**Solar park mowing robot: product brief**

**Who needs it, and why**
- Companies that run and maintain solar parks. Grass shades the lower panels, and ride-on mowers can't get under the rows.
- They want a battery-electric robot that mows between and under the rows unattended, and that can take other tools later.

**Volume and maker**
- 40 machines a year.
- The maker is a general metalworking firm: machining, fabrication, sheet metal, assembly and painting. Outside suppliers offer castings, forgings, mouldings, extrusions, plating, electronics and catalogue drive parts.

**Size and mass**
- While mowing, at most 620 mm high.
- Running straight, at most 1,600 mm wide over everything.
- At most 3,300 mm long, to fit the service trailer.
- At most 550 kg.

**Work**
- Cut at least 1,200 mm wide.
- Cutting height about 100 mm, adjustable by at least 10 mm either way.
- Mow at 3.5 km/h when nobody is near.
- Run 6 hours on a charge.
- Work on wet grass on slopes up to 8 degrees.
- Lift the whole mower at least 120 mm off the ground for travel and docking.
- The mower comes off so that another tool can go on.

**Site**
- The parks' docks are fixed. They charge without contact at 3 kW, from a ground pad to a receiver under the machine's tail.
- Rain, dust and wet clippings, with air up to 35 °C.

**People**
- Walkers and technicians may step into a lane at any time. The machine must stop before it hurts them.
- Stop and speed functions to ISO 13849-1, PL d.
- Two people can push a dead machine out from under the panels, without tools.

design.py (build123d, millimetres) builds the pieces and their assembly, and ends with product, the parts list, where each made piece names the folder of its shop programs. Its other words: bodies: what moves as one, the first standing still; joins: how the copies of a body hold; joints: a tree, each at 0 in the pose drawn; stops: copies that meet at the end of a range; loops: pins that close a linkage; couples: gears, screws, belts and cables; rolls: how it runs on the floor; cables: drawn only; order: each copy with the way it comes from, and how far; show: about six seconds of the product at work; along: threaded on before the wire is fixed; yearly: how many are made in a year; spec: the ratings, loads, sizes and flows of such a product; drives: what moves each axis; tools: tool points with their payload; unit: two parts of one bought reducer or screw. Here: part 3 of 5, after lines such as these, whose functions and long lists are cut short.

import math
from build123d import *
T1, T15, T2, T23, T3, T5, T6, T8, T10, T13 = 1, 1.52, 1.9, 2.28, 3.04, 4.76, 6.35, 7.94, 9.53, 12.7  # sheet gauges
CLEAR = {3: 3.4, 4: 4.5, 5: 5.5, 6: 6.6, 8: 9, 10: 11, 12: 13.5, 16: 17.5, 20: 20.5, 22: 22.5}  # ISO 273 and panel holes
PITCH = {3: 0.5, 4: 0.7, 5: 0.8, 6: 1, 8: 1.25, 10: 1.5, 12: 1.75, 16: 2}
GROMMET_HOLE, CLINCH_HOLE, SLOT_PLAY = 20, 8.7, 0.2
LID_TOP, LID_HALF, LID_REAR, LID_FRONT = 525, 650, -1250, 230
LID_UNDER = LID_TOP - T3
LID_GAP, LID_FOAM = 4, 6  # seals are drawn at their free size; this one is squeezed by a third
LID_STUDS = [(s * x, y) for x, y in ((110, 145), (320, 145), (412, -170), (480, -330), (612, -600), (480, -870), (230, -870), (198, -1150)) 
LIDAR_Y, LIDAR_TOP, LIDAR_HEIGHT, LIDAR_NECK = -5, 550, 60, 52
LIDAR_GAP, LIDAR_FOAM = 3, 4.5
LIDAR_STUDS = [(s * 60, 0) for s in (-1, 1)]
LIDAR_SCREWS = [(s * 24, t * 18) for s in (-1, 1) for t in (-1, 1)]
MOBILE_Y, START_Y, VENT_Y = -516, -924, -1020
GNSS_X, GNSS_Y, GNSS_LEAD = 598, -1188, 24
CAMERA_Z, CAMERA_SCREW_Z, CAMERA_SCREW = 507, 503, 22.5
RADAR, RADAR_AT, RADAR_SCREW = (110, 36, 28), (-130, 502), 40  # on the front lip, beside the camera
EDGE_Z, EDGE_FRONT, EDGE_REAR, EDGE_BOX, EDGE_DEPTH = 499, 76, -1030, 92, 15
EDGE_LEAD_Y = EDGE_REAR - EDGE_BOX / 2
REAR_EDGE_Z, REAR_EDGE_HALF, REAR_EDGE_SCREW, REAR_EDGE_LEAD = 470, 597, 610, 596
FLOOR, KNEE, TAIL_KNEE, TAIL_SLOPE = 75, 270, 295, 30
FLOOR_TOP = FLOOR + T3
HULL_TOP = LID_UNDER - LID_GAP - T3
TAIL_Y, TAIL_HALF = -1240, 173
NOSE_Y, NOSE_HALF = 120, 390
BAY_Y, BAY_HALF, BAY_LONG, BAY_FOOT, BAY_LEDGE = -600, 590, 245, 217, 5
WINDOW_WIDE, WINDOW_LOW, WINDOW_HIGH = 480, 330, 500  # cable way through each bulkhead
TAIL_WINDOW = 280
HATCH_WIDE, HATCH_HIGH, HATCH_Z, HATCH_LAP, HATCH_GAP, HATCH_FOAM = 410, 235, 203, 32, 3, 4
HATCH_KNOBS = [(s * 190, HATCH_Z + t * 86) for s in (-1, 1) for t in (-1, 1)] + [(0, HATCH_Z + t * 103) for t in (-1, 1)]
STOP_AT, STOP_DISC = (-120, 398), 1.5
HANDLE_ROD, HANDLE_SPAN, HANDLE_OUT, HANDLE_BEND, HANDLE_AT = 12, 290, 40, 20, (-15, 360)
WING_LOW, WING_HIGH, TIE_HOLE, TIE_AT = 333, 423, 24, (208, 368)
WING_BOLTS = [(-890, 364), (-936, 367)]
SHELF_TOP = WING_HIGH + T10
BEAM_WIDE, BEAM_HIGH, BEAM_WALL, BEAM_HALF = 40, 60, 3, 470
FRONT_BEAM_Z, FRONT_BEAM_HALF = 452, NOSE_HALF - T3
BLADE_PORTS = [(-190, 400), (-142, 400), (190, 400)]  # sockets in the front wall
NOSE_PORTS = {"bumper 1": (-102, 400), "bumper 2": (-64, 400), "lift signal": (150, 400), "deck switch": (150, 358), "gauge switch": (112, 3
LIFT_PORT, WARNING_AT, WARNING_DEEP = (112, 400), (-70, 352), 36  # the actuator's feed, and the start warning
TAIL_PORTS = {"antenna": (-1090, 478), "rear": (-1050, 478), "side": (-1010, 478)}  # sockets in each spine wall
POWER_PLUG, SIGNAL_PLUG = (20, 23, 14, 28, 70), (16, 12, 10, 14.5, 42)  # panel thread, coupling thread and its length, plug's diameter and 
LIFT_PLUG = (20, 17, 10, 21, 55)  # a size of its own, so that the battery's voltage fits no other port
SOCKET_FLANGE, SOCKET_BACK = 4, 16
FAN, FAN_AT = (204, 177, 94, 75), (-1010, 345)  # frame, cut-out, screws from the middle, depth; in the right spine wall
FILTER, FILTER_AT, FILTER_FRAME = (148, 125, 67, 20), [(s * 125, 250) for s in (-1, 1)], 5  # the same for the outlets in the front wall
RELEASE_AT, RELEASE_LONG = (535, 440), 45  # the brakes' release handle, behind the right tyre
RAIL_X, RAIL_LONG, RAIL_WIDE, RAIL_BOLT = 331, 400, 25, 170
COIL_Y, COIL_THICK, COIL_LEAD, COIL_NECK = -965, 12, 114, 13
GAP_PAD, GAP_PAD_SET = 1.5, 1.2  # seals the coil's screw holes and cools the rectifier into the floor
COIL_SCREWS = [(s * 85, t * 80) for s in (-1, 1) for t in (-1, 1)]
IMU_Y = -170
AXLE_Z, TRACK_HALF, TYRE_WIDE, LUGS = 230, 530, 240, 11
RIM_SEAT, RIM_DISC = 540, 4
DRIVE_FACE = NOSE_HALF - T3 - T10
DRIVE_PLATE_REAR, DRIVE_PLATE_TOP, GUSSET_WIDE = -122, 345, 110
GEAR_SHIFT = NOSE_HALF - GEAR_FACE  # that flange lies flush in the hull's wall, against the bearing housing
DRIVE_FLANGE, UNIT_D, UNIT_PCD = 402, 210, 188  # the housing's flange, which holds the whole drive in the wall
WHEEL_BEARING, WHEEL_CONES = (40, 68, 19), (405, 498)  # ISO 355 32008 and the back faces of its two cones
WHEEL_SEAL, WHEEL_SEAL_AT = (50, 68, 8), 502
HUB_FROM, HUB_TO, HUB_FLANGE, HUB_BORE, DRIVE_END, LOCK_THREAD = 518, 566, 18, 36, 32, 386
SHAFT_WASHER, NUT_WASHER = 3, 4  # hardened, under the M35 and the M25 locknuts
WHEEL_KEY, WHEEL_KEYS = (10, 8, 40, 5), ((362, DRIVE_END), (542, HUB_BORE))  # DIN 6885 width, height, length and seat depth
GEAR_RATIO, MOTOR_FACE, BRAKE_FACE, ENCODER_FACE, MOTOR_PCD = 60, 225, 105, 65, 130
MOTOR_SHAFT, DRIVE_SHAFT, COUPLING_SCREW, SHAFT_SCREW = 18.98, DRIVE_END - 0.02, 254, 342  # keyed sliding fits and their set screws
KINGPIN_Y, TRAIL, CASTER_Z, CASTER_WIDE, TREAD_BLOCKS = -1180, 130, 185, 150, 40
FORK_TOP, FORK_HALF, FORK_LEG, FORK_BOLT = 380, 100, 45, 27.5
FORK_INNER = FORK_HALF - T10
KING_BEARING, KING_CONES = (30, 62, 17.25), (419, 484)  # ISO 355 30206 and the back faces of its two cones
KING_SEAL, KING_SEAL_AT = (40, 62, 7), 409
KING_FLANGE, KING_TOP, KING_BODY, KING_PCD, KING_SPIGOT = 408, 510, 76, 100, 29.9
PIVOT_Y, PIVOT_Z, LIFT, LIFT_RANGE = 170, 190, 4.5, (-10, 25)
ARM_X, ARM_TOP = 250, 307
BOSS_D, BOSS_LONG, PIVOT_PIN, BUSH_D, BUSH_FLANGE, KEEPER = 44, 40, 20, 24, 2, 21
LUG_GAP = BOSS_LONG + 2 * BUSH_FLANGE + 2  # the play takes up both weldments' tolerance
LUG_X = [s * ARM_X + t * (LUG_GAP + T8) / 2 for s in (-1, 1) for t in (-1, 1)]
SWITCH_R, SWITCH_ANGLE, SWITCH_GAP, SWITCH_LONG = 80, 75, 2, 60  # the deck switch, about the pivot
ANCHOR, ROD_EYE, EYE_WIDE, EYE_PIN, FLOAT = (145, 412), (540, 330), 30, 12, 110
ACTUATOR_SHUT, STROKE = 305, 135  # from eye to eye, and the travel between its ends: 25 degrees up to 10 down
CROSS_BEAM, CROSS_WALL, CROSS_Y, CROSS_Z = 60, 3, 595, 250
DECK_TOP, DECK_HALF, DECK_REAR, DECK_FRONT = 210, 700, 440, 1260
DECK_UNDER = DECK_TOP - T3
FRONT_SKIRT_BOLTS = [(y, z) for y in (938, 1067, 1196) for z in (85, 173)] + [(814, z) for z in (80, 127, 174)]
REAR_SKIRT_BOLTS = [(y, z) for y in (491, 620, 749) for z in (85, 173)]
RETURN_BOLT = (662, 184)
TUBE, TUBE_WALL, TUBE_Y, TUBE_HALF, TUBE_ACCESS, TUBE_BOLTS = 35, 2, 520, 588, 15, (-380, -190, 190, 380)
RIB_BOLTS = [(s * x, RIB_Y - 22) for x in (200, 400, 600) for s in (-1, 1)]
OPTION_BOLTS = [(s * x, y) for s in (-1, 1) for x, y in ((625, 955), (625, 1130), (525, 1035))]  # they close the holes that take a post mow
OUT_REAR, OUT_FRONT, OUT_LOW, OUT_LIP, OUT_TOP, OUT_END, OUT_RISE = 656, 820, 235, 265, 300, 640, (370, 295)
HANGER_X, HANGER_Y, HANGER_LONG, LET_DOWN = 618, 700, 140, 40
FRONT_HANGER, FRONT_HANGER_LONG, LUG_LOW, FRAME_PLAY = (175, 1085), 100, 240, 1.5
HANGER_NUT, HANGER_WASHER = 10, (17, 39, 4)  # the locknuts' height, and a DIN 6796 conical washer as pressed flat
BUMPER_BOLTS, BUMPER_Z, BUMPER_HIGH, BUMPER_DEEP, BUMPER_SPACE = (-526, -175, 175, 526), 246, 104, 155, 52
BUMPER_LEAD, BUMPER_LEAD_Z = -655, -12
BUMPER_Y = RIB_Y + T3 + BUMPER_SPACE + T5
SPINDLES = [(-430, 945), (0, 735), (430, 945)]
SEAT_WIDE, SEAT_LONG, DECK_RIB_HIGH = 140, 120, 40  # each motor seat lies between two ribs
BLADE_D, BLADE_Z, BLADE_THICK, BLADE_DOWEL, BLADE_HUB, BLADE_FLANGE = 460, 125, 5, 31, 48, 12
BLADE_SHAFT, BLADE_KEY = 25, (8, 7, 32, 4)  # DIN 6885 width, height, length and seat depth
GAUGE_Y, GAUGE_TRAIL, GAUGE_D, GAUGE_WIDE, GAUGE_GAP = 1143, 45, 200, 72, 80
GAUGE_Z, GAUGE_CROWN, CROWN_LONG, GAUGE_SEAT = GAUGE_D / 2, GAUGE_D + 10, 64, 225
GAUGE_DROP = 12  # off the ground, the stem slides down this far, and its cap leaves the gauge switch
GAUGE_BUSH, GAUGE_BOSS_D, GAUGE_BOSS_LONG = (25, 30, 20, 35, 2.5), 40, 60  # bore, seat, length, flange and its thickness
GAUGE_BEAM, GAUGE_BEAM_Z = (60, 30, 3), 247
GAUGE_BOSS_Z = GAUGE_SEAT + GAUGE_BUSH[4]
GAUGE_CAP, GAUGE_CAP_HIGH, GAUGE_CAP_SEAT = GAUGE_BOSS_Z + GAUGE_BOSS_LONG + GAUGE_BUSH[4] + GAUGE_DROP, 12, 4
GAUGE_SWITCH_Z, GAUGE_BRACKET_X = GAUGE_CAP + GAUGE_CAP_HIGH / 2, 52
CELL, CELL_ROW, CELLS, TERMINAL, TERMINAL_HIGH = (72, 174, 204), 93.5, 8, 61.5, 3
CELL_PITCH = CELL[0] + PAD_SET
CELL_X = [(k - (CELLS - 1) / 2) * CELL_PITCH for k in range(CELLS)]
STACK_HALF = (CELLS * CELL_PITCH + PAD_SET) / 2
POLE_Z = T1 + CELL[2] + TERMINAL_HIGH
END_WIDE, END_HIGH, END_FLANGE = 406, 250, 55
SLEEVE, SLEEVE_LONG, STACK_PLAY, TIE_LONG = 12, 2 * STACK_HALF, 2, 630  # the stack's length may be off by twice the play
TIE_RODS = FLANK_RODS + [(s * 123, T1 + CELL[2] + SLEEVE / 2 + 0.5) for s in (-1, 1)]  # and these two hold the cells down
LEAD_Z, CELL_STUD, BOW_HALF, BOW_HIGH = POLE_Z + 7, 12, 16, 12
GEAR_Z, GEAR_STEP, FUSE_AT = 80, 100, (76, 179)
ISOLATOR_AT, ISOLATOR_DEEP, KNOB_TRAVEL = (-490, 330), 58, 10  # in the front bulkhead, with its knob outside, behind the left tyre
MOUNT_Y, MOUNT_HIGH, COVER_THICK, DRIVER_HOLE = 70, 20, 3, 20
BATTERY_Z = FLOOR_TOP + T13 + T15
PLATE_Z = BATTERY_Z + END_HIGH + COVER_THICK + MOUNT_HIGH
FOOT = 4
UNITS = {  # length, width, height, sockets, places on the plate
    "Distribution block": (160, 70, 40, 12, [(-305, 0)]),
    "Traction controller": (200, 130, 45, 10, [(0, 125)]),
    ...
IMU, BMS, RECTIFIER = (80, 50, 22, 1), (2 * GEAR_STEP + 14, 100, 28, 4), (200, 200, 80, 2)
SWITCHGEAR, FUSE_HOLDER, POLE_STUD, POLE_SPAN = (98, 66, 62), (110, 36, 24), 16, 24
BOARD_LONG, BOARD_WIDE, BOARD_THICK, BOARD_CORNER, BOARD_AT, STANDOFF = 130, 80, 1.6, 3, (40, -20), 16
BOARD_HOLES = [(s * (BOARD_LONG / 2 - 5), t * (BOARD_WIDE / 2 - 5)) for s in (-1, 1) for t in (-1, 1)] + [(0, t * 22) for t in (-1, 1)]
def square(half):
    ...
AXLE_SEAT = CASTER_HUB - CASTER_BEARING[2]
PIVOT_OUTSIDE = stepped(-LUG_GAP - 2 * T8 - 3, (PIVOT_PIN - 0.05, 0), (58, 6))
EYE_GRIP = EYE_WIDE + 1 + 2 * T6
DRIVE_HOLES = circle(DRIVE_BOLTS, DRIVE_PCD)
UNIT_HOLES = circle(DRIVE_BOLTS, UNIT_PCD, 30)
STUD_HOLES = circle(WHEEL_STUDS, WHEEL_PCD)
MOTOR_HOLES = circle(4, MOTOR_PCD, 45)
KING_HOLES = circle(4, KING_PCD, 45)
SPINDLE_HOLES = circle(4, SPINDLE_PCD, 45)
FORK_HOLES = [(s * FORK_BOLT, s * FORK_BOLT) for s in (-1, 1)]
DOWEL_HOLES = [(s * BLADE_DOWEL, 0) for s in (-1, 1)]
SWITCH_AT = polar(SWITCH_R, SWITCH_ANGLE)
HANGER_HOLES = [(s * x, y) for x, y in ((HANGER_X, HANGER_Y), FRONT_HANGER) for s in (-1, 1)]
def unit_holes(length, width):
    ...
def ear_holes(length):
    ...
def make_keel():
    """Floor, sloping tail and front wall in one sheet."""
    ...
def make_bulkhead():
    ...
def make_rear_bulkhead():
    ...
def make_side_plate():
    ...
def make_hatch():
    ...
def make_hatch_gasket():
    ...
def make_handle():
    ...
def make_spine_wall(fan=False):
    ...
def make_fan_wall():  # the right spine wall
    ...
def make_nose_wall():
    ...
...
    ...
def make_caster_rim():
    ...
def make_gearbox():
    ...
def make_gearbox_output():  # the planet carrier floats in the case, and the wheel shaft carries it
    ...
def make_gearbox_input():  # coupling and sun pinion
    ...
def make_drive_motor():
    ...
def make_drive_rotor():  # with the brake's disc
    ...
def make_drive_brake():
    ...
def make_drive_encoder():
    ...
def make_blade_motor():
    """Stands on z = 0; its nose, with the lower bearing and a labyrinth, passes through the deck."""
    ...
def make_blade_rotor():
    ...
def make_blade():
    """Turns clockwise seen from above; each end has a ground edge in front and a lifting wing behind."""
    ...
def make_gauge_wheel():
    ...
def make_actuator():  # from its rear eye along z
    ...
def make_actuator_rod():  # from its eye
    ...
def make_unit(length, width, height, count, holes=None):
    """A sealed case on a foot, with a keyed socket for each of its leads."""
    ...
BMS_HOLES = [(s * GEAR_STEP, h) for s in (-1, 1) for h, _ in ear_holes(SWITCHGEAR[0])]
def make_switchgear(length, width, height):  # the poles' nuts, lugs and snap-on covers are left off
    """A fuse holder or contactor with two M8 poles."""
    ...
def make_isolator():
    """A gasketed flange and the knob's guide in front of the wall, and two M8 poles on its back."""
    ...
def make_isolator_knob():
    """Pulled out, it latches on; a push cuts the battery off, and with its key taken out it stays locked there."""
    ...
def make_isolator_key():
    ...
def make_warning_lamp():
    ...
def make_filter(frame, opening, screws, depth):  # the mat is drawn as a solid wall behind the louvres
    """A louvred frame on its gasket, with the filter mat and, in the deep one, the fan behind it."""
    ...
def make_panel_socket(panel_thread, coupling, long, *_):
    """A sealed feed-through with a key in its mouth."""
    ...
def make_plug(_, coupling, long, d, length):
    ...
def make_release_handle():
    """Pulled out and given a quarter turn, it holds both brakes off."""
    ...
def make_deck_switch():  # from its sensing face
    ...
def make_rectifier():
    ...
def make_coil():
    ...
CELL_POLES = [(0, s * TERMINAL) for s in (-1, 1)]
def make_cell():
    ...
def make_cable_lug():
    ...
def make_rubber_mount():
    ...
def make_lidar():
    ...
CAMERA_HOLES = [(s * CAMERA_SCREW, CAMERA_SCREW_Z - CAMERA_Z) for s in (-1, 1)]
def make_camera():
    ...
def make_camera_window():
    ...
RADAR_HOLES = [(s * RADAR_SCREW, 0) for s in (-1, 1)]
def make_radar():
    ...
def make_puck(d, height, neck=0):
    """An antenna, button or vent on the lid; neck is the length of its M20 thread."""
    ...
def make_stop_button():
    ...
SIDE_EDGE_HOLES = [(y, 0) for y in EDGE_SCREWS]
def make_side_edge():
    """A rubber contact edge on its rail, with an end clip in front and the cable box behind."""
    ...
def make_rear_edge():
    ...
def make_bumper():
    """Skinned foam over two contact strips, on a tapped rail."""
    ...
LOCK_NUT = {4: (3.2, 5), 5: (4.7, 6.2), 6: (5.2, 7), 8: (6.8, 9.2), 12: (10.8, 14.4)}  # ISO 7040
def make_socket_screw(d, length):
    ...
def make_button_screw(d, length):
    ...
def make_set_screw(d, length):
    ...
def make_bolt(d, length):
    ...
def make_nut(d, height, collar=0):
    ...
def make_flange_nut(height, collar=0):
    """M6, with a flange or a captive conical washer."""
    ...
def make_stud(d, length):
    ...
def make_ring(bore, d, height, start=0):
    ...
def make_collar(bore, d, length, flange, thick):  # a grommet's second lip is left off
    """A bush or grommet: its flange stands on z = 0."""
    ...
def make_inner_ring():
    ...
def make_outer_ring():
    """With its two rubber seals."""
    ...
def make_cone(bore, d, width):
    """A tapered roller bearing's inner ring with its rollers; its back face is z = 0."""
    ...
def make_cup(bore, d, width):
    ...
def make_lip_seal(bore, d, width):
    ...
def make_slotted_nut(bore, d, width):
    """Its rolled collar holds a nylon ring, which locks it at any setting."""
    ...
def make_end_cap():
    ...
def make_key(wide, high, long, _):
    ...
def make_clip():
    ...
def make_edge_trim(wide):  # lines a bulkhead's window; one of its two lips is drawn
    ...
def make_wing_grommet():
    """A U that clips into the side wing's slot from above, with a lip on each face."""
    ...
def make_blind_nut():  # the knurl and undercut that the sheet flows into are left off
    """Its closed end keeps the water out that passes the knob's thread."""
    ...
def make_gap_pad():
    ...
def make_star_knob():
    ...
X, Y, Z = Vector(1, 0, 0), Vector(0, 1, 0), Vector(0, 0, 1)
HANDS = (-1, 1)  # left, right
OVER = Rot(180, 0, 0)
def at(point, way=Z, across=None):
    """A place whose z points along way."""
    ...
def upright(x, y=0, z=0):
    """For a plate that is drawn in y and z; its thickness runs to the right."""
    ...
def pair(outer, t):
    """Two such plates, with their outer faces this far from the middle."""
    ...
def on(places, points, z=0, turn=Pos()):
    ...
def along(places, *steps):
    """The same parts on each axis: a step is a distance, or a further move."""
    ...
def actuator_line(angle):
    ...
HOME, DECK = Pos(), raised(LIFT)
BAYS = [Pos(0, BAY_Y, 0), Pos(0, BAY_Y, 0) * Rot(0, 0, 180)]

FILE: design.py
SIDES = [bay * at((-BAY_HALF, 0, 0), -X, -Y) for bay in BAYS]
AXLES = [at((0, 0, AXLE_Z), X * s, Y) for s in HANDS]
GEARMOTORS = along(AXLES, GEAR_SHIFT)
KINGPINS = [Pos(s * TRACK_HALF, KINGPIN_Y, 0) for s in HANDS]
CASTERS = [place * upright(0, -TRAIL, CASTER_Z) for place in KINGPINS]
FORK_SIDES = [caster * turn for caster in CASTERS for turn in (Pos(), Rot(0, 0, 45) * OVER * Rot(0, 0, -45))]
PIVOTS = [at((s * ARM_X, PIVOT_Y, PIVOT_Z), X * -s) for s in HANDS]
PINS = along(PIVOTS, LUG_GAP / 2 + T8)
DECK_SWITCH = at((ARM_X - T8 / 2 - SWITCH_GAP, PIVOT_Y + SWITCH_AT[0], PIVOT_Z + SWITCH_AT[1]), -X)
SWITCH_LUG = (LUG_GAP - T8) / 2 - SWITCH_GAP  # from its sensing face to the lug
ACTUATOR = at((0, *ANCHOR), actuator_line(LIFT), X)
EYES = [upright(0, *ANCHOR), DECK * upright(0, *ROD_EYE)]
CUTTERS = [DECK * Pos(x, y, 0) * Rot(0, 0, turn) for (x, y), turn in zip(SPINDLES, (0, -90, -90))]
BLADES = [DECK * Pos(x, y, BLADE_Z) * Rot(0, 0, turn) for (x, y), turn in zip(SPINDLES, (-35, 55, -35))]
GAUGE_AXIS = DECK * Pos(0, GAUGE_Y, 0)
GAUGE_FORK = GAUGE_AXIS * Pos(0, 0, -GAUGE_DROP)
GAUGE_AXLE = GAUGE_FORK * upright(0, -GAUGE_TRAIL, GAUGE_Z)
GAUGE_SWITCH = GAUGE_AXIS * upright(GAUGE_BOSS_D / 2 + SWITCH_GAP, 0, GAUGE_SWITCH_Z)
GAUGE_BRACKET = GAUGE_AXIS * upright(GAUGE_BRACKET_X, 0, GAUGE_SWITCH_Z)
HANGERS = on([DECK], HANGER_HOLES)
HANGER_SEATS = [(OUT_LOW, OUT_LOW + T3)] * 2 + [(LUG_LOW, LUG_LOW + T5)] * 2  # the frame's lower and upper face at each
HANGER_HEADS = along(HANGERS, Pos(0, 0, DECK_UNDER - HANGER_WASHER[2]) * OVER)
SKIRT_BOLTS = [place for s in HANDS for place in (*[DECK * at((s * DECK_HALF, y, z), X * s) for y, z in FRONT_SKIRT_BOLTS + REAR_SKIRT_BOLTS], DECK * at((s * RETURN_BOLT[0], DECK_REAR, RETURN_BOLT[1]), -Y))]
BUMPER = DECK * at((0, BUMPER_Y, BUMPER_Z), -Y)
BATTERY = Pos(0, BAY_Y, BATTERY_Z)
ENDS = [BATTERY * Rot(0, 0, turn) * Pos(STACK_HALF, 0, 0) for turn in (180, 0)]
END_FACES = [end * upright(T5) for end in ENDS]
CELL_PLACES = [BATTERY * Pos(x, s * CELL_ROW, T1) * Rot(0, 0, 180 * (s < 0)) for x in CELL_X for s in HANDS]
PLATE = Pos(0, BAY_Y, PLATE_Z)

BOARD = PLATE * Pos(*BOARD_AT, STANDOFF)
LID = Pos(0, 0, LID_TOP)
CAMERAS = [at((0, LID_REAR, CAMERA_Z), -Y), at((0, LID_FRONT, CAMERA_Z), Y, -X)]
RADAR_PLACE = at((RADAR_AT[0], LID_FRONT, RADAR_AT[1]), Y, -X)
EDGES = [at((s * LID_HALF, 0, EDGE_Z), X * s) for s in HANDS]
REAR_EDGE = at((0, LID_REAR, REAR_EDGE_Z), -Y)
POWER_SOCKETS = [at((x, NOSE_Y, z), Y) for x, z in BLADE_PORTS]
LIFT_SOCKET, WARNING = (at((x, NOSE_Y, z), Y) for x, z in (LIFT_PORT, WARNING_AT))
NOSE_SOCKETS = {name: at((x, NOSE_Y, z), Y) for name, (x, z) in NOSE_PORTS.items()}
TAIL_SOCKETS = {name: [at((s * TAIL_HALF, y, z), X * s) for s in HANDS] for name, (y, z) in TAIL_PORTS.items()}
SIGNAL_SOCKETS = [*NOSE_SOCKETS.values(), *TAIL_SOCKETS["rear"], *TAIL_SOCKETS["side"]]
FAN_PLACE = upright(TAIL_HALF, *FAN_AT)
FILTERS = [at((x, NOSE_Y, z), Y) for x, z in FILTER_AT]
RELEASE, ISOLATOR = (at((x, BAY_Y + BAY_LONG, z), Y) for x, z in (RELEASE_AT, ISOLATOR_AT))

PLACES = {
    "Keel": [HOME],
    "Front bulkhead": BAYS[:1],
    "Rear bulkhead": BAYS[1:],
    "Side plate": SIDES,
    "Spine wall": pair(TAIL_HALF, T23)[:1],
    "Fan wall": pair(TAIL_HALF, T23)[1:],
    "Nose wall": pair(NOSE_HALF, T3),
    "Drive plate": pair(NOSE_HALF - T3, T10),
    "Drive gusset": [at((s * DRIVE_FACE, DRIVE_PLATE_REAR + 6, FLOOR_TOP), Y * s, X * -s) for s in HANDS],
    "Top frame": [Pos(0, 0, HULL_TOP)],
    "Rear beam": [Pos(0, TAIL_Y + T5 + BEAM_WIDE / 2, SHELF_TOP + BEAM_HIGH / 2)],
    "Front beam": [Pos(0, NOSE_Y - T3 - BEAM_HIGH / 2, FRONT_BEAM_Z)],
    "Sensor pad": [Pos(0, IMU_Y, FLOOR_TOP)],
    "Rear wing": [at((0, TAIL_Y + T5 / 2, 0), Y * -s, X * s) for s in HANDS],
    "Side wing": pair(BAY_HALF, T5),
    "Wing lug": pair(BAY_HALF - T5, T10),
    "Wing bolt": [at((s * BAY_HALF, y, z), X * s) for s in HANDS for y, z in WING_BOLTS],
    "Caster shelf": [place * Pos(0, 0, WING_HIGH) * Rot(0, 0, turn) for place, turn in zip(KINGPINS, (-90, 0))],
    "Battery rail": [Pos(k * RAIL_X / 2, BAY_Y, FLOOR_TOP) for k in range(-2, 3)],
    "Pivot lug": [upright(x - T8 / 2, PIVOT_Y, PIVOT_Z) for x in LUG_X],
    "Anchor rib": pair(EYE_GRIP / 2, T6),
    "Handle": on(SIDES, [HANDLE_AT]),
    "Hatch gasket": SIDES,
    "Hatch": along(SIDES, HATCH_GAP),
    "Star knob": on(SIDES, HATCH_KNOBS, HATCH_GAP + T3),
    "Clinch nut": on(SIDES, HATCH_KNOBS, -T3, OVER),
    "Stop disc": on(SIDES, [STOP_AT]),
    "Stop button": on(SIDES, [STOP_AT], STOP_DISC),
    "Stop nut": on(SIDES, [STOP_AT], -T3, OVER),
    "Power socket": POWER_SOCKETS,
    "Power plug": along(POWER_SOCKETS, SOCKET_FLANGE),
    "Lift socket": [LIFT_SOCKET],
    "Lift plug": along([LIFT_SOCKET], SOCKET_FLANGE),
    "Power socket nut": along(POWER_SOCKETS + [LIFT_SOCKET], Pos(0, 0, -T3) * OVER),
    "Warning lamp": [WARNING],
    "Warning nut": along([WARNING], Pos(0, 0, -T3) * OVER),
    "Signal socket": SIGNAL_SOCKETS,
    "Signal plug": along(SIGNAL_SOCKETS, SOCKET_FLANGE),
    "Coax socket": TAIL_SOCKETS["antenna"],
    "Coax plug": along(TAIL_SOCKETS["antenna"], SOCKET_FLANGE),
    "Socket nut": along(NOSE_SOCKETS.values(), Pos(0, 0, -T3) * OVER) + along(sum(TAIL_SOCKETS.values(), []), Pos(0, 0, -T23) * OVER),
    "Filter fan": [FAN_PLACE],
    "Outlet filter": FILTERS,
    "Filter screw": on([FAN_PLACE], square(FAN[2]), FILTER_FRAME) + on(FILTERS, square(FILTER[2]), FILTER_FRAME),
    "Filter nut": on([FAN_PLACE], square(FAN[2]), -T23, OVER) + on(FILTERS, square(FILTER[2]), -T3, OVER),
    "Release handle": [RELEASE],
    "Release nut": along([RELEASE], Pos(0, 0, -T23) * OVER),
    "Deck switch": [DECK_SWITCH],
    "Switch nut": along([DECK_SWITCH], Pos(0, 0, SWITCH_LUG) * OVER, SWITCH_LUG + T8),
    "Front trim": BAYS[:1],
    "Rear trim": BAYS[1:],
    "Wing grommet": [at((s * BAY_HALF, EDGE_LEAD_Y, EDGE_Z), X * s, Y * s) for s in HANDS],
    "Charging coil": [Pos(0, COIL_Y, FLOOR)],
    "Coil grommet": [Pos(COIL_LEAD, COIL_Y, FLOOR_TOP)],
    "Gap pad": [Pos(0, COIL_Y, FLOOR_TOP)],
    "Charging rectifier": [Pos(0, COIL_Y, FLOOR_TOP + GAP_PAD_SET)],
    "Coil screw": on([Pos(0, COIL_Y, FLOOR)], COIL_SCREWS, 4 - COIL_THICK, OVER),
    "Inertial sensor": [Pos(0, IMU_Y, FLOOR_TOP + T5)],
    "Sensor screw": on([Pos(0, IMU_Y, FLOOR_TOP + T5)], unit_holes(*IMU[:2]), FOOT),

    "Lid": [LID],
    "Lid cover": [LID],
    "Lid gasket": [Pos(0, 0, HULL_TOP + T3)],
    "Lid stud": on([LID], LID_STUDS, 0, OVER),
    "Lid spacer": on([HOME], LID_STUDS, HULL_TOP + T3),
    "Lid nut": on([HOME], LID_STUDS, HULL_TOP, OVER),
    "Lidar": [Pos(0, LIDAR_Y, LIDAR_TOP - LIDAR_HEIGHT)],
    "Lidar seal": [Pos(0, LIDAR_Y, LID_UNDER - LIDAR_GAP)],
    "Lidar bracket": [Pos(0, LIDAR_Y, LID_UNDER)],
    "Lidar screw": on([Pos(0, LIDAR_Y, 0)], LIDAR_SCREWS, LIDAR_TOP - LIDAR_HEIGHT - T2, OVER),
    "Bracket stud": on([Pos(0, LIDAR_Y, 0)], LIDAR_STUDS, LID_TOP, OVER),
    "Bracket nut": on([Pos(0, LIDAR_Y, 0)], LIDAR_STUDS, LID_UNDER - T2, OVER),
    "Mobile antenna": [Pos(0, MOBILE_Y, LID_TOP + T15)],
    "Start button": [Pos(0, START_Y, LID_TOP)],
    "Vent": [Pos(0, VENT_Y, LID_TOP)],
    "Panel nut": on([HOME], [(0, y) for y in (MOBILE_Y, START_Y, VENT_Y)], LID_UNDER, OVER),
    "Satellite antenna": [Pos(s * GNSS_X, GNSS_Y, LID_TOP) for s in HANDS],
    "Camera": CAMERAS,
    "Camera window": CAMERAS,
    "Camera screw": on(CAMERAS, CAMERA_HOLES, -T3, OVER),
    "Radar": [RADAR_PLACE],
    "Radar screw": on([RADAR_PLACE], RADAR_HOLES, -T3, OVER),
    "Side edge": EDGES,
    "Side edge screw": on(EDGES, SIDE_EDGE_HOLES, -T3, OVER),
    "Rear edge": [REAR_EDGE],
    "Rear edge screw": on([REAR_EDGE], [(s * REAR_EDGE_SCREW, 0) for s in HANDS], 2),
    "Rear edge nut": on([REAR_EDGE], [(s * REAR_EDGE_SCREW, 0) for s in HANDS], -T3, OVER),

    "Bearing housing": AXLES,
    "Housing screw": on(AXLES, DRIVE_HOLES, DRIVE_FLANGE),
    "Drive screw": on(AXLES, UNIT_HOLES, DRIVE_FLANGE),
    "Wheel shaft": AXLES,
    "Wheel cone": along(AXLES, WHEEL_CONES[0], Pos(0, 0, WHEEL_CONES[1]) * OVER),
    "Wheel cup": along(AXLES, WHEEL_CONES[0], Pos(0, 0, WHEEL_CONES[1]) * OVER),
    "Wheel seal": along(AXLES, WHEEL_SEAL_AT),
    "Shaft washer": along(AXLES, WHEEL_CONES[0] - SHAFT_WASHER),
    "Shaft locknut": along(AXLES, Pos(0, 0, WHEEL_CONES[0] - SHAFT_WASHER) * OVER),
    "Wheel key": along(AXLES, *[Pos(d / 2 - WHEEL_KEY[3], 0, z) for z, d in WHEEL_KEYS]),
    "Wheel hub": AXLES,
    "Hub washer": along(AXLES, HUB_TO),
    "Hub nut": along(AXLES, HUB_TO + NUT_WASHER),
    "Wheel stud": on(AXLES, STUD_HOLES, RIM_SEAT - HUB_FLANGE + 40),
    "Wheel nut": on(AXLES, STUD_HOLES, RIM_SEAT + RIM_DISC),
    "Drive rim": along(AXLES, TRACK_HALF),
    "Drive tyre": [upright(s * TRACK_HALF, 0, AXLE_Z) for s in HANDS],
    "Gearbox": GEARMOTORS,
    "Gearbox output": GEARMOTORS,
    "Gearbox input": GEARMOTORS,
    "Coupling screw": along(GEARMOTORS, at((-MOTOR_SHAFT / 2 - 10, 0, COUPLING_SCREW), -X)),
    "Shaft screw": along(GEARMOTORS, at((-DRIVE_SHAFT / 2 - 10, 0, SHAFT_SCREW), -X)),
    "Gearbox plug": along(GEARMOTORS, *[at((-71, 0, z), -X) for z in (COUPLING_SCREW, SHAFT_SCREW)]),
    "Drive motor": GEARMOTORS,
    "Drive rotor": GEARMOTORS,
    "Drive brake": GEARMOTORS,
    "Drive encoder": GEARMOTORS,
    "Motor screw": on(GEARMOTORS, MOTOR_HOLES, MOTOR_FACE - 10, OVER),

    "Left fork half": KINGPINS,
    "Right fork half": KINGPINS,
    "Fork doubler": along(KINGPINS, FORK_TOP - T10 - T8),
    "Kingpin": KINGPINS,
    "Kingpin housing": KINGPINS,
    "Kingpin cone": along(KINGPINS, KING_CONES[0], Pos(0, 0, KING_CONES[1]) * OVER),
    "Kingpin cup": along(KINGPINS, KING_CONES[0], Pos(0, 0, KING_CONES[1]) * OVER),
    "Kingpin seal": along(KINGPINS, Pos(0, 0, KING_SEAL_AT + KING_SEAL[2]) * OVER),
    "Kingpin washer": along(KINGPINS, KING_CONES[1]),
    "Kingpin locknut": along(KINGPINS, KING_CONES[1] + NUT_WASHER),
    "Kingpin cap": along(KINGPINS, KING_TOP - 8),
    "Kingpin bolt": on(KINGPINS, KING_HOLES, KING_FLANGE, OVER),
    "Caster axle": CASTERS,
    "Axle flange": along(FORK_SIDES, Pos(0, 0, FORK_INNER) * Rot(0, 0, 45) * OVER * Rot(0, 0, -45)),
    "Axle bolt": on(FORK_SIDES, FORK_HOLES, FORK_HALF),
    "Caster inner ring": along(FORK_SIDES, AXLE_SEAT),
    "Caster outer ring": along(FORK_SIDES, AXLE_SEAT),
    "Caster rim": CASTERS,
    "Caster tyre": CASTERS,

    "Battery tray": [BATTERY],
    "Base sheet": [BATTERY],
    "End plate": ENDS,
    "Cell": CELL_PLACES,
    "Separator": [BATTERY * upright(CELL_X[0] + (k - 0.5) * CELL_PITCH, 0, T1) for k in range(CELLS + 1)],
    "Tie sleeve": [BATTERY * upright(-SLEEVE_LONG / 2, y, z) for y, z in TIE_RODS],
    "Tie rod": [BATTERY * upright(TIE_LONG / 2, y, z) for y, z in TIE_RODS],
    "Tie nut": on(END_FACES, TIE_RODS),
    "Busbar": [BATTERY * Pos(CELL_X[k] + CELL_PITCH / 2, s * (CELL_ROW + TERMINAL * (-1) ** k), POLE_Z) for s in HANDS for k in range(CELLS - 1)] + [BATTERY * Pos(CELL_X[-1], 0, POLE_Z) * Rot(0, 0, 90)],
    "Cable lug": [BATTERY * Pos(CELL_X[0], s * POLE_Y, POLE_Z) for s in HANDS],
    "Pole nut": on(CELL_PLACES, CELL_POLES, POLE_Z - T1 + T23),
    "Battery grommet": on(END_FACES, [(s * POLE_Y, LEAD_Z) for s in HANDS]),
    "Fuse holder": on(END_FACES[:1], [FUSE_AT]),
    "Isolator": [ISOLATOR],
    "Isolator knob": [ISOLATOR],
    "Isolator key": [ISOLATOR],
    "Isolator screw": on([ISOLATOR], ear_holes(SWITCHGEAR[0]), FOOT),
    "Isolator nut": on([ISOLATOR], ear_holes(SWITCHGEAR[0]), -T23, OVER),
    "Contactor": on(END_FACES[:1], GEAR_PLACES[:2], 0, Rot(0, 0, 90)),
    "Battery manager": on(END_FACES[1:], [(0, GEAR_Z)]),
    "Switchgear screw": on(END_FACES[:1], GEAR_HOLES[:4] + FUSE_HOLES, FOOT) + on([END_FACES[1] * Pos(0, GEAR_Z, 0)], BMS_HOLES, FOOT),
    "Battery screw": on([BATTERY], [(s * RAIL_X, t * RAIL_BOLT) for s in HANDS for t in HANDS], T5),
    "Battery cover": along([BATTERY], END_HIGH),
    "Rubber mount": on([BATTERY], MOUNTS, END_HIGH + COVER_THICK),
    "Electronics plate": [PLATE],
    "Plate nut": on([PLATE], MOUNTS, T6),
    **{name: on([PLATE], unit[4], T6) for name, unit in UNITS.items()},
    "Unit screw": on([PLATE], PLATE_HOLES, T6 + FOOT),
    "Standoff": on([PLATE], STANDOFF_HOLES),
    "IO board": [BOARD],
    "Board screw": on([BOARD], BOARD_HOLES, BOARD_THICK),

    "Lift arm": [DECK * upright(s * ARM_X) for s in HANDS],
    "Pivot boss": PIVOTS,
    "Pivot bush": along(PIVOTS, BOSS_LONG / 2, OVER * Pos(0, 0, BOSS_LONG / 2)),
    "Pivot pin": PINS,
    "Keeper screw": on(PINS, [(-KEEPER, 0)], PIVOT_OUTSIDE[-1][1]),
    "Actuator": [ACTUATOR],
    "Actuator rod": along([ACTUATOR], actuator_line(LIFT).length),
    "Actuator pin": along(EYES, OVER * Pos(0, 0, EYE_GRIP / 2)),
    "Pin clip": along(EYES, EYE_GRIP / 2 + 0.8),
    "Cross beam": [DECK * Pos(0, CROSS_Y, CROSS_Z)],
    "Hanger beam": along([GAUGE_AXIS], GAUGE_BEAM_Z),
    "Hanger lug": [place * Pos(0, 0, LUG_LOW + T5 / 2) * Rot(0, turn, 0) for place, turn in zip(HANGERS[2:], (180, 0))],
    "Lift lug": [DECK * place for place in pair(EYE_GRIP / 2, T6)],
    "Rear tube": [DECK * Pos(0, TUBE_Y, DECK_TOP + TUBE / 2)],
    "Front rib": [DECK],
    "Left outrigger": [DECK],
    "Right outrigger": [DECK],
    "Deck shell": [DECK * Pos(0, 0, DECK_TOP)],
    "Motor seat": on([DECK], SPINDLES, DECK_UNDER - T6),
    "Baffle": along([DECK], DECK_UNDER),
    "Rear baffle": along([DECK], DECK_UNDER),
    "Deck rib": [DECK * upright(x + s * (SEAT_WIDE + T23) / 2, y, DECK_UNDER) for x, y in SPINDLES for s in HANDS],
    "Gauge boss": along([GAUGE_AXIS], GAUGE_BOSS_Z),
    "Gauge bush": along([GAUGE_AXIS], Pos(0, 0, GAUGE_BOSS_Z) * OVER, GAUGE_BOSS_Z + GAUGE_BOSS_LONG),
    "Switch bracket": [GAUGE_BRACKET],
    "Gauge switch": [GAUGE_SWITCH],
    "Gauge switch nut": along([GAUGE_BRACKET], OVER, T5),
    "Gauge stem": [GAUGE_FORK],
    "Gauge cap": along([GAUGE_FORK], GAUGE_CAP),
    "Cap bolt": along([GAUGE_FORK], GAUGE_CAP + GAUGE_CAP_HIGH),
    "Gauge crown": along([GAUGE_FORK], GAUGE_CROWN),
    "Gauge leg": along([GAUGE_AXLE], -GAUGE_GAP / 2 - T6, GAUGE_GAP / 2),
    "Gauge sleeve": along([GAUGE_AXLE], -GAUGE_GAP / 2),
    "Gauge wheel": [GAUGE_AXLE],
    "Gauge bolt": along([GAUGE_AXLE], GAUGE_GAP / 2 + T6),
    "Gauge nut": along([GAUGE_AXLE], OVER * Pos(0, 0, GAUGE_GAP / 2 + T6)),
    "Front skirt": [DECK * place for place in pair(DECK_HALF, T3)],
    "Left rear skirt": [DECK],
    "Right rear skirt": [DECK],
    "Skirt screw": SKIRT_BOLTS,
    "Skirt nut": along(SKIRT_BOLTS, OVER * Pos(0, 0, 2 * T3)),
    "Rib bolt": on([DECK], RIB_BOLTS, DECK_TOP + T3),
    "Blanking bolt": on([DECK], OPTION_BOLTS, DECK_TOP),
    "Tube bolt": on([DECK], [(x, TUBE_Y) for x in TUBE_BOLTS], DECK_TOP + TUBE_WALL),
    "Frame nut": on([DECK], RIB_BOLTS + OPTION_BOLTS + [(x, TUBE_Y) for x in TUBE_BOLTS], DECK_UNDER, OVER),
    "Hanger rod": HANGER_HEADS[:2],
    "Front hanger rod": HANGER_HEADS[2:],
    "Hanger washer": [spot for place, (_, top) in zip(HANGERS, HANGER_SEATS) for spot in along([place], DECK_UNDER - HANGER_WASHER[2], top)],
    "Hanger nut": [spot for place, (low, top) in zip(HANGERS, HANGER_SEATS) for spot in along([place], DECK_TOP, low - HANGER_NUT, top + HANGER_WASHER[2])],
    "Bumper plate": [BUMPER],
    "Bumper spacer": on([BUMPER], [(x, 0) for x in BUMPER_BOLTS], T5),
    "Bumper bolt": on([BUMPER], [(x, 0) for x in BUMPER_BOLTS], T5 + BUMPER_SPACE + T3),
    "Bumper grommet": on([BUMPER], [(BUMPER_LEAD, BUMPER_LEAD_Z)], T5),
    "Bumper": [BUMPER],
    "Blade motor": along(CUTTERS, DECK_TOP),
    "Spindle bolt": on(CUTTERS, SPINDLE_HOLES, DECK_UNDER - T6, OVER),
    "Blade rotor": along(BLADES, DECK_TOP - BLADE_Z),
    "Blade key": along(BLADES, Pos(BLADE_SHAFT / 2 - BLADE_KEY[3], 0, BLADE_HUB / 2)),
    "Blade hub": BLADES,
    "Blade dowel": on(BLADES, DOWEL_HOLES, -BLADE_THICK + 0.5),
    "Blade": BLADES,
    "Blade washer": along(BLADES, -BLADE_THICK - 4),
    "Blade bolt": along(BLADES, Pos(0, 0, -BLADE_THICK - 4) * OVER),
}


def copies(name, piece):
    return [place * piece for place in PLACES[name]]


if __name__ == "__main__":
    assembly = Compound(children=[
        *copies("Keel", make_keel()),  # Keel
        *copies("Front bulkhead", make_bulkhead()),  # Front bulkhead
        *copies("Rear bulkhead", make_rear_bulkhead()),  # Rear bulkhead
        *copies("Side plate", make_side_plate()),  # Side plate
        *copies("Spine wall", make_spine_wall()),  # Spine wall
        *copies("Fan wall", make_fan_wall()),  # Fan wall
        *copies("Nose wall", make_nose_wall()),  # Nose wall
        *copies("Drive plate", make_drive_plate()),  # Drive plate
        *copies("Drive gusset", make_drive_gusset()),  # Drive gusset
        *copies("Top frame", make_top_frame()),  # Top frame
        *copies("Rear beam", make_rear_beam()),  # Rear beam
        *copies("Front beam", make_front_beam()),  # Front beam
        *copies("Sensor pad", make_sensor_pad()),  # Sensor pad
        *copies("Rear wing", make_rear_wing()),  # Rear wing
        *copies("Side wing", make_side_wing()),  # Side wing
        *copies("Wing lug", make_wing_lug()),  # Wing lug
        *copies("Wing bolt", make_bolt(10, 16)),  # Wing bolt
        *copies("Caster shelf", make_caster_shelf()),  # Caster shelf
        *copies("Battery rail", make_battery_rail()),  # Battery rail
        *copies("Pivot lug", make_pivot_lug()),  # Pivot lug
        *copies("Anchor rib", make_anchor_rib()),  # Anchor rib
        *copies("Handle", make_handle()),  # Handle
        *copies("Hatch gasket", make_hatch_gasket()),  # Hatch gasket
        *copies("Hatch", make_hatch()),  # Hatch
        *copies("Star knob", make_star_knob()),  # Star knob
        *copies("Clinch nut", make_blind_nut()),  # Clinch nut
        *copies("Stop disc", make_ring(CLEAR[22], 70, STOP_DISC)),  # Stop disc
        *copies("Stop button", make_stop_button()),  # Stop button
        *copies("Stop nut", make_nut(22, 6)),  # Stop nut
        *copies("Power socket", make_panel_socket(*POWER_PLUG)),  # Power socket
        *copies("Power plug", make_plug(*POWER_PLUG)),  # Power plug
        *copies("Lift socket", make_panel_socket(*LIFT_PLUG)),  # Lift socket
        *copies("Lift plug", make_plug(*LIFT_PLUG)),  # Lift plug
        *copies("Power socket nut", make_nut(20, 10)),  # Power socket nut
        *copies("Warning lamp", make_warning_lamp()),  # Warning lamp
        *copies("Warning nut", make_nut(22, 6)),  # Warning nut
        *copies("Signal socket", make_panel_socket(*SIGNAL_PLUG)),  # Signal socket
        *copies("Signal plug", make_plug(*SIGNAL_PLUG)),  # Signal plug
        *copies("Coax socket", make_panel_socket(*SIGNAL_PLUG)),  # Coax socket
        *copies("Coax plug", make_plug(*SIGNAL_PLUG)),  # Coax plug
        *copies("Socket nut", make_nut(16, 8)),  # Socket nut
        *copies("Filter fan", make_filter(*FAN)),  # Filter fan
        *copies("Outlet filter", make_filter(*FILTER)),  # Outlet filter
        *copies("Filter screw", make_button_screw(5, 16)),  # Filter screw
        *copies("Filter nut", make_nut(5, *LOCK_NUT[5])),  # Filter nut
        *copies("Release handle", make_release_handle()),  # Release handle
        *copies("Release nut", make_nut(20, 10)),  # Release nut
        *copies("Deck switch", make_deck_switch()),  # Deck switch
        *copies("Switch nut", make_nut(12, 6)),  # Switch nut
        *copies("Front trim", make_edge_trim(WINDOW_WIDE)),  # Front trim
        *copies("Rear trim", make_edge_trim(TAIL_WINDOW)),  # Rear trim
        *copies("Wing grommet", make_wing_grommet()),  # Wing grommet
        *copies("Charging coil", make_coil()),  # Charging coil
        *copies("Coil grommet", make_collar(COIL_NECK - 0.6, GROMMET_HOLE + 0.6, T3, 26, 2)),  # Coil grommet
        *copies("Gap pad", make_gap_pad()),  # Gap pad
        *copies("Charging rectifier", make_rectifier()),  # Charging rectifier
        *copies("Coil screw", make_button_screw(6, 25)),  # Coil screw
        *copies("Inertial sensor", make_unit(*IMU)),  # Inertial sensor
        *copies("Sensor screw", make_socket_screw(4, 8)),  # Sensor screw
        *copies("Lid", make_lid()),  # Lid
        *copies("Lid cover", make_lid_cover()),  # Lid cover
        *copies("Lid gasket", make_lid_gasket()),  # Lid gasket
        *copies("Lid stud", make_stud(6, 25)),  # Lid stud
        *copies("Lid spacer", make_ring(6, 16, LID_GAP)),  # Lid spacer
        *copies("Lid nut", make_flange_nut(6, 9.1)),  # Lid nut

        *copies("Lidar", make_lidar()),  # Lidar
        *copies("Lidar seal", make_ring(LIDAR_NECK + 1, 64, LIDAR_FOAM)),  # Lidar seal
        *copies("Lidar bracket", make_lidar_bracket()),  # Lidar bracket
        *copies("Lidar screw", make_socket_screw(3, 6)),  # Lidar screw
        *copies("Bracket stud", make_stud(6, 16)),  # Bracket stud
        *copies("Bracket nut", make_nut(6, *LOCK_NUT[6])),  # Bracket nut
        *copies("Mobile antenna", make_puck(70, 8, 16)),  # Mobile antenna
        *copies("Start button", make_puck(56, 3, 30)),  # Start button
        *copies("Vent", make_puck(86, 3, 16)),  # Vent
        *copies("Panel nut", make_nut(20, 10)),  # Panel nut
        *copies("Satellite antenna", make_puck(72, 13)),  # Satellite antenna
        *copies("Camera", make_camera()),  # Camera
        *copies("Camera window", make_camera_window()),  # Camera window
        *copies("Camera screw", make_button_screw(3, 8)),  # Camera screw
        *copies("Radar", make_radar()),  # Radar
        *copies("Radar screw", make_button_screw(4, 8)),  # Radar screw
        *copies("Side edge", make_side_edge()),  # Side edge
        *copies("Side edge screw", make_button_screw(4, 8)),  # Side edge screw
        *copies("Rear edge", make_rear_edge()),  # Rear edge
        *copies("Rear edge screw", make_button_screw(5, 16)),  # Rear edge screw
        *copies("Rear edge nut", make_nut(5, *LOCK_NUT[5])),  # Rear edge nut
        *copies("Bearing housing", make_bearing_housing()),  # Bearing housing
        *copies("Housing screw", make_socket_screw(12, 35)),  # Housing screw
        *copies("Drive screw", make_socket_screw(10, 25)),  # Drive screw
        *copies("Wheel shaft", make_wheel_shaft()),  # Wheel shaft
        *copies("Wheel cone", make_cone(*WHEEL_BEARING)),  # Wheel cone
        *copies("Wheel cup", make_cup(*WHEEL_BEARING)),  # Wheel cup
        *copies("Wheel seal", make_lip_seal(*WHEEL_SEAL)),  # Wheel seal
        *copies("Shaft washer", make_ring(35.5, 52, SHAFT_WASHER)),  # Shaft washer
        *copies("Shaft locknut", make_slotted_nut(35, 50, 12.3)),  # Shaft locknut
        *copies("Wheel key", make_key(*WHEEL_KEY)),  # Wheel key
        *copies("Wheel hub", make_wheel_hub()),  # Wheel hub
        *copies("Hub washer", make_ring(25.5, 44, NUT_WASHER)),  # Hub washer
        *copies("Hub nut", make_slotted_nut(25, 38, 10.5)),  # Hub nut
        *copies("Wheel stud", make_ring(0, 12, 40, -40)),  # Wheel stud
        *copies("Wheel nut", make_nut(12, *LOCK_NUT[12])),  # Wheel nut
        *copies("Drive rim", make_drive_rim()),  # Drive rim
        *copies("Drive tyre", make_drive_tyre()),  # Drive tyre
        *copies("Gearbox", make_gearbox()),  # Gearbox
        *copies("Gearbox output", make_gearbox_output()),  # Gearbox output
        *copies("Gearbox input", make_gearbox_input()),  # Gearbox input
        *copies("Coupling screw", make_set_screw(6, 10)),  # Coupling screw
        *copies("Shaft screw", make_set_screw(6, 10)),  # Shaft screw
        *copies("Gearbox plug", make_ring(0, 10, 8, -8)),  # Gearbox plug
        *copies("Drive motor", make_drive_motor()),  # Drive motor
        *copies("Drive rotor", make_drive_rotor()),  # Drive rotor
        *copies("Drive brake", make_drive_brake()),  # Drive brake
        *copies("Drive encoder", make_drive_encoder()),  # Drive encoder
        *copies("Motor screw", make_socket_screw(8, 20)),  # Motor screw
        *copies("Left fork half", make_left_fork_half()),  # Left fork half
        *copies("Right fork half", make_fork_half()),  # Right fork half
        *copies("Fork doubler", make_fork_doubler()),  # Fork doubler
        *copies("Kingpin", make_kingpin()),  # Kingpin
        *copies("Kingpin housing", make_kingpin_housing()),  # Kingpin housing
        *copies("Kingpin cone", make_cone(*KING_BEARING)),  # Kingpin cone
        *copies("Kingpin cup", make_cup(*KING_BEARING)),  # Kingpin cup
        *copies("Kingpin seal", make_lip_seal(*KING_SEAL)),  # Kingpin seal
        *copies("Kingpin washer", make_ring(25.5, 44, NUT_WASHER)),  # Kingpin washer
        *copies("Kingpin locknut", make_slotted_nut(25, 38, 10.5)),  # Kingpin locknut
        *copies("Kingpin cap", make_end_cap()),  # Kingpin cap
        *copies("Kingpin bolt", make_bolt(8, 25)),  # Kingpin bolt
        *copies("Caster axle", make_caster_axle()),  # Caster axle
        *copies("Axle flange", make_axle_flange()),  # Axle flange
        *copies("Axle bolt", make_bolt(8, 20)),  # Axle bolt
        *copies("Caster inner ring", make_inner_ring()),  # Caster inner ring
        *copies("Caster outer ring", make_outer_ring()),  # Caster outer ring
        *copies("Caster rim", make_caster_rim()),  # Caster rim
        *copies("Caster tyre", make_caster_tyre()),  # Caster tyre
        *copies("Battery tray", make_battery_tray()),  # Battery tray
        *copies("Base sheet", make_base_sheet()),  # Base sheet
        *copies("End plate", make_end_plate()),  # End plate
        *copies("Cell", make_cell()),  # Cell
        *copies("Separator", make_separator()),  # Separator
        *copies("Tie sleeve", make_ring(8.4, SLEEVE, SLEEVE_LONG)),  # Tie sleeve
        *copies("Tie rod", make_ring(0, 8, TIE_LONG, -TIE_LONG)),  # Tie rod
        *copies("Tie nut", make_nut(8, *LOCK_NUT[8])),  # Tie nut
        *copies("Busbar", make_busbar()),  # Busbar
        *copies("Cable lug", make_cable_lug()),  # Cable lug
        *copies("Pole nut", make_flange_nut(7)),  # Pole nut
        *copies("Battery grommet", make_collar(13, GROMMET_HOLE, T5, 26, 2)),  # Battery grommet
        *copies("Fuse holder", make_switchgear(*FUSE_HOLDER)),  # Fuse holder
        *copies("Isolator", make_isolator()),  # Isolator
        *copies("Isolator knob", make_isolator_knob()),  # Isolator knob
        *copies("Isolator key", make_isolator_key()),  # Isolator key
        *copies("Isolator screw", make_button_screw(4, 16)),  # Isolator screw
        *copies("Isolator nut", make_nut(4, *LOCK_NUT[4])),  # Isolator nut
        *copies("Contactor", make_switchgear(*SWITCHGEAR)),  # Contactor
        *copies("Battery manager", make_unit(*BMS, BMS_HOLES)),  # Battery manager
        *copies("Switchgear screw", make_socket_screw(4, 8)),  # Switchgear screw
        *copies("Battery screw", make_socket_screw(8, 16)),  # Battery screw
        *copies("Battery cover", make_battery_cover()),  # Battery cover
        *copies("Rubber mount", make_rubber_mount()),  # Rubber mount
        *copies("Electronics plate", make_electronics_plate()),  # Electronics plate
        *copies("Plate nut", make_nut(6, *LOCK_NUT[6])),  # Plate nut
        *copies("Distribution block", make_unit(*UNITS["Distribution block"][:4])),  # Distribution block
        *copies("Traction controller", make_unit(*UNITS["Traction controller"][:4])),  # Traction controller
        *copies("Blade controller", make_unit(*UNITS["Blade controller"][:4])),  # Blade controller
        *copies("Converter 24 V", make_unit(*UNITS["Converter 24 V"][:4])),  # Converter 24 V
        *copies("Converter 12 V", make_unit(*UNITS["Converter 12 V"][:4])),  # Converter 12 V
        *copies("Safety relay", make_unit(*UNITS["Safety relay"][:4])),  # Safety relay
        *copies("Tilt switch", make_unit(*UNITS["Tilt switch"][:4])),  # Tilt switch
        *copies("Computer", make_unit(*UNITS["Computer"][:4])),  # Computer
        *copies("Satellite receiver", make_unit(*UNITS["Satellite receiver"][:4])),  # Satellite receiver
        *copies("Modem", make_unit(*UNITS["Modem"][:4])),  # Modem
        *copies("Radio receiver", make_unit(*UNITS["Radio receiver"][:4])),  # Radio receiver
        *copies("Unit screw", make_socket_screw(4, 10)),  # Unit screw
        *copies("Standoff", make_ring(3, 4.2, STANDOFF)),  # Standoff
        *copies("IO board", make_io_board()),  # IO board
        *copies("Board screw", make_socket_screw(3, 6)),  # Board screw
        *copies("Lift arm", make_lift_arm()),  # Lift arm
        *copies("Pivot boss", make_pivot_boss()),  # Pivot boss
        *copies("Pivot bush", make_collar(PIVOT_PIN, BUSH_D + 0.04, 18, 28, BUSH_FLANGE)),  # Pivot bush
        *copies("Pivot pin", make_pivot_pin()),  # Pivot pin
        *copies("Keeper screw", make_socket_screw(6, 14)),  # Keeper screw
        *copies("Actuator", make_actuator()),  # Actuator
        *copies("Actuator rod", make_actuator_rod()),  # Actuator rod
        *copies("Actuator pin", make_actuator_pin()),  # Actuator pin
        *copies("Pin clip", make_clip()),  # Pin clip
        *copies("Cross beam", make_cross_beam()),  # Cross beam
        *copies("Hanger beam", make_hanger_beam()),  # Hanger beam
        *copies("Hanger lug", make_hanger_lug()),  # Hanger lug
        *copies("Lift lug", make_lift_lug()),  # Lift lug
        *copies("Rear tube", make_rear_tube()),  # Rear tube
        *copies("Front rib", make_front_rib()),  # Front rib
        *copies("Left outrigger", make_left_outrigger()),  # Left outrigger
        *copies("Right outrigger", make_outrigger()),  # Right outrigger
        *copies("Deck shell", make_deck_shell()),  # Deck shell
        *copies("Motor seat", make_motor_seat()),  # Motor seat
        *copies("Baffle", make_baffle()),  # Baffle
        *copies("Rear baffle", make_rear_baffle()),  # Rear baffle
        *copies("Deck rib", make_deck_rib()),  # Deck rib
        *copies("Gauge boss", make_gauge_boss()),  # Gauge boss
        *copies("Gauge bush", make_collar(GAUGE_BUSH[0], GAUGE_BUSH[1] + 0.05, GAUGE_BUSH[2] - GAUGE_BUSH[4], *GAUGE_BUSH[3:])),  # Gauge bush
        *copies("Switch bracket", make_switch_bracket()),  # Switch bracket
        *copies("Gauge switch", make_deck_switch()),  # Gauge switch
        *copies("Gauge switch nut", make_nut(12, 6)),  # Gauge switch nut
        *copies("Gauge stem", make_gauge_stem()),  # Gauge stem
        *copies("Gauge cap", make_gauge_cap()),  # Gauge cap
        *copies("Cap bolt", make_bolt(8, 25)),  # Cap bolt
        *copies("Gauge crown", make_gauge_crown()),  # Gauge crown
        *copies("Gauge leg", make_gauge_leg()),  # Gauge leg
        *copies("Gauge sleeve", make_gauge_sleeve()),  # Gauge sleeve
        *copies("Gauge wheel", make_gauge_wheel()),  # Gauge wheel
        *copies("Gauge bolt", make_bolt(12, 110)),  # Gauge bolt
        *copies("Gauge nut", make_nut(12, *LOCK_NUT[12])),  # Gauge nut
        *copies("Front skirt", make_front_skirt()),  # Front skirt
        *copies("Left rear skirt", make_left_rear_skirt()),  # Left rear skirt
        *copies("Right rear skirt", make_rear_skirt()),  # Right rear skirt
        *copies("Skirt screw", make_button_screw(8, 20)),  # Skirt screw
        *copies("Skirt nut", make_nut(8, *LOCK_NUT[8])),  # Skirt nut
        *copies("Rib bolt", make_bolt(8, 20)),  # Rib bolt
        *copies("Blanking bolt", make_bolt(8, 20)),  # Blanking bolt
        *copies("Tube bolt", make_socket_screw(8, 16)),  # Tube bolt
        *copies("Frame nut", make_nut(8, *LOCK_NUT[8])),  # Frame nut
        *copies("Hanger rod", make_bolt(16, HANGER_LONG)),  # Hanger rod
        *copies("Front hanger rod", make_bolt(16, FRONT_HANGER_LONG)),  # Front hanger rod
        *copies("Hanger washer", make_ring(*HANGER_WASHER)),  # Hanger washer
        *copies("Hanger nut", make_nut(16, HANGER_NUT)),  # Hanger nut
        *copies("Bumper plate", make_bumper_plate()),  # Bumper plate
        *copies("Bumper spacer", make_bumper_spacer()),  # Bumper spacer
        *copies("Bumper bolt", make_bolt(8, 80)),  # Bumper bolt
        *copies("Bumper grommet", make_collar(13, GROMMET_HOLE, T5, 26, 2)),  # Bumper grommet
        *copies("Bumper", make_bumper()),  # Bumper
        *copies("Blade motor", make_blade_motor()),  # Blade motor
        *copies("Spindle bolt", make_bolt(8, 20)),  # Spindle bolt
        *copies("Blade rotor", make_blade_rotor()),  # Blade rotor
        *copies("Blade key", make_key(*BLADE_KEY)),  # Blade key
        *copies("Blade hub", make_blade_hub()),  # Blade hub
        *copies("Blade dowel", make_ring(0, 8, 16)),  # Blade dowel
        *copies("Blade", make_blade()),  # Blade
        *copies("Blade washer", make_ring(13.5, 44, 4)),  # Blade washer
        *copies("Blade bolt", make_bolt(12, 35)),  # Blade bolt
    ])


# ---------------------------------------------------------------- the product
GREY, GREEN, BLACK, SILVER = "#3c3f42 paint", "#63b82c paint", "black plastic", "#b4b8bb paint"
S355, S235, ALU = "structural steel S355", "mild steel S235", "aluminium 5052-H32"


def names(*pieces):
    return [f"{piece}-{k + 1}" for piece in pieces for k in range(len(PLACES[piece]))]


def share(k, of, *pieces):
    """The copies that belong to one of several like units."""
    return [name for piece in pieces for count in [len(PLACES[piece]) // of] for name in names(piece)[k * count:(k + 1) * count]]


def place_of(copy):
    piece, _, number = copy.rpartition("-")
    return PLACES[piece][int(number) - 1]


def made(material, finish, *pieces, **more):
    return {piece: {"folder": piece.lower().replace(" ", "_"), "material": material, "finish": finish, **more} for piece in pieces}


def bought(name, finish, grams, *threads, **more):
    return {"bought": name, "finish": finish, "grams": grams, **({"threads": [t for group in threads for t in group]} if threads else {}), **more}


def thread(d, points, start, end, pitch=None, male=False):
    return [{"male": male, "d": d, "pitch": pitch or PITCH[d], "from": [x, y, start], "to": [x, y, end]} for x, y in points]


def cross_thread(d, z, outer, inner):
    return [{"male": False, "d": d, "pitch": PITCH[d], "from": [-outer, 0, z], "to": [-inner, 0, z]}]


def connector(kind, name, sizes, grams):
    """A socket in the hull's wall, and the plug that screws onto it."""
    wall, coupling, long = sizes[:3]
    return {f"{kind} socket": bought(f"keyed panel socket {name}, IP67", "nickel", grams, thread(wall, MIDDLE, 0, -SOCKET_BACK, 1.5, True), thread(coupling, MIDDLE, SOCKET_FLANGE, SOCKET_FLANGE + long, 1, True)),
            f"{kind} plug": bought(f"keyed cable plug {name}, field-wireable, IP67", "nickel", grams, thread(coupling, MIDDLE, 0, long, 1))}


MIDDLE = [(0, 0)]
DRIVE_WHEEL, CASTER_WHEEL = "wheel 18x9.50-8, lug tyre on a 5 x 112 steel rim", "wheel 15x6.00-6, turf tyre on a steel rim with hub"
GEARBOX = "planetary gearbox 60:1, 450 Nm, hollow output 32, IP67"
CASTER_BALLS = "sealed ball bearing 6205-2RS, greased for life"
BATTERY_SWITCH = "push-pull battery isolator switch 250 A 80 V, latching, lockable in off by a removable key, poles at the back, IP67"
DRIVE_MOTOR = "brushless motor 48 V 1200 W 3000 rpm with Hall sensors, thermistor, 24 V 7 Nm power-off brake with release lever, and safety encoder PL d with two outputs, IP67"
BLADE_MOTOR = "brushless blade motor 48 V 1000 W 3000 rpm with spindle bearings and Hall sensors, IP67"
LIFT_ACTUATOR = f"linear actuator 48 V 240 W, 10 kN moving and 18 kN static, stroke {STROKE}, self-locking, with driver, end switches and potentiometer"
CAMERA, STOP = "depth camera 5 V 2 W, IP65", "emergency stop button 22 mm, two NC contacts, IP67"
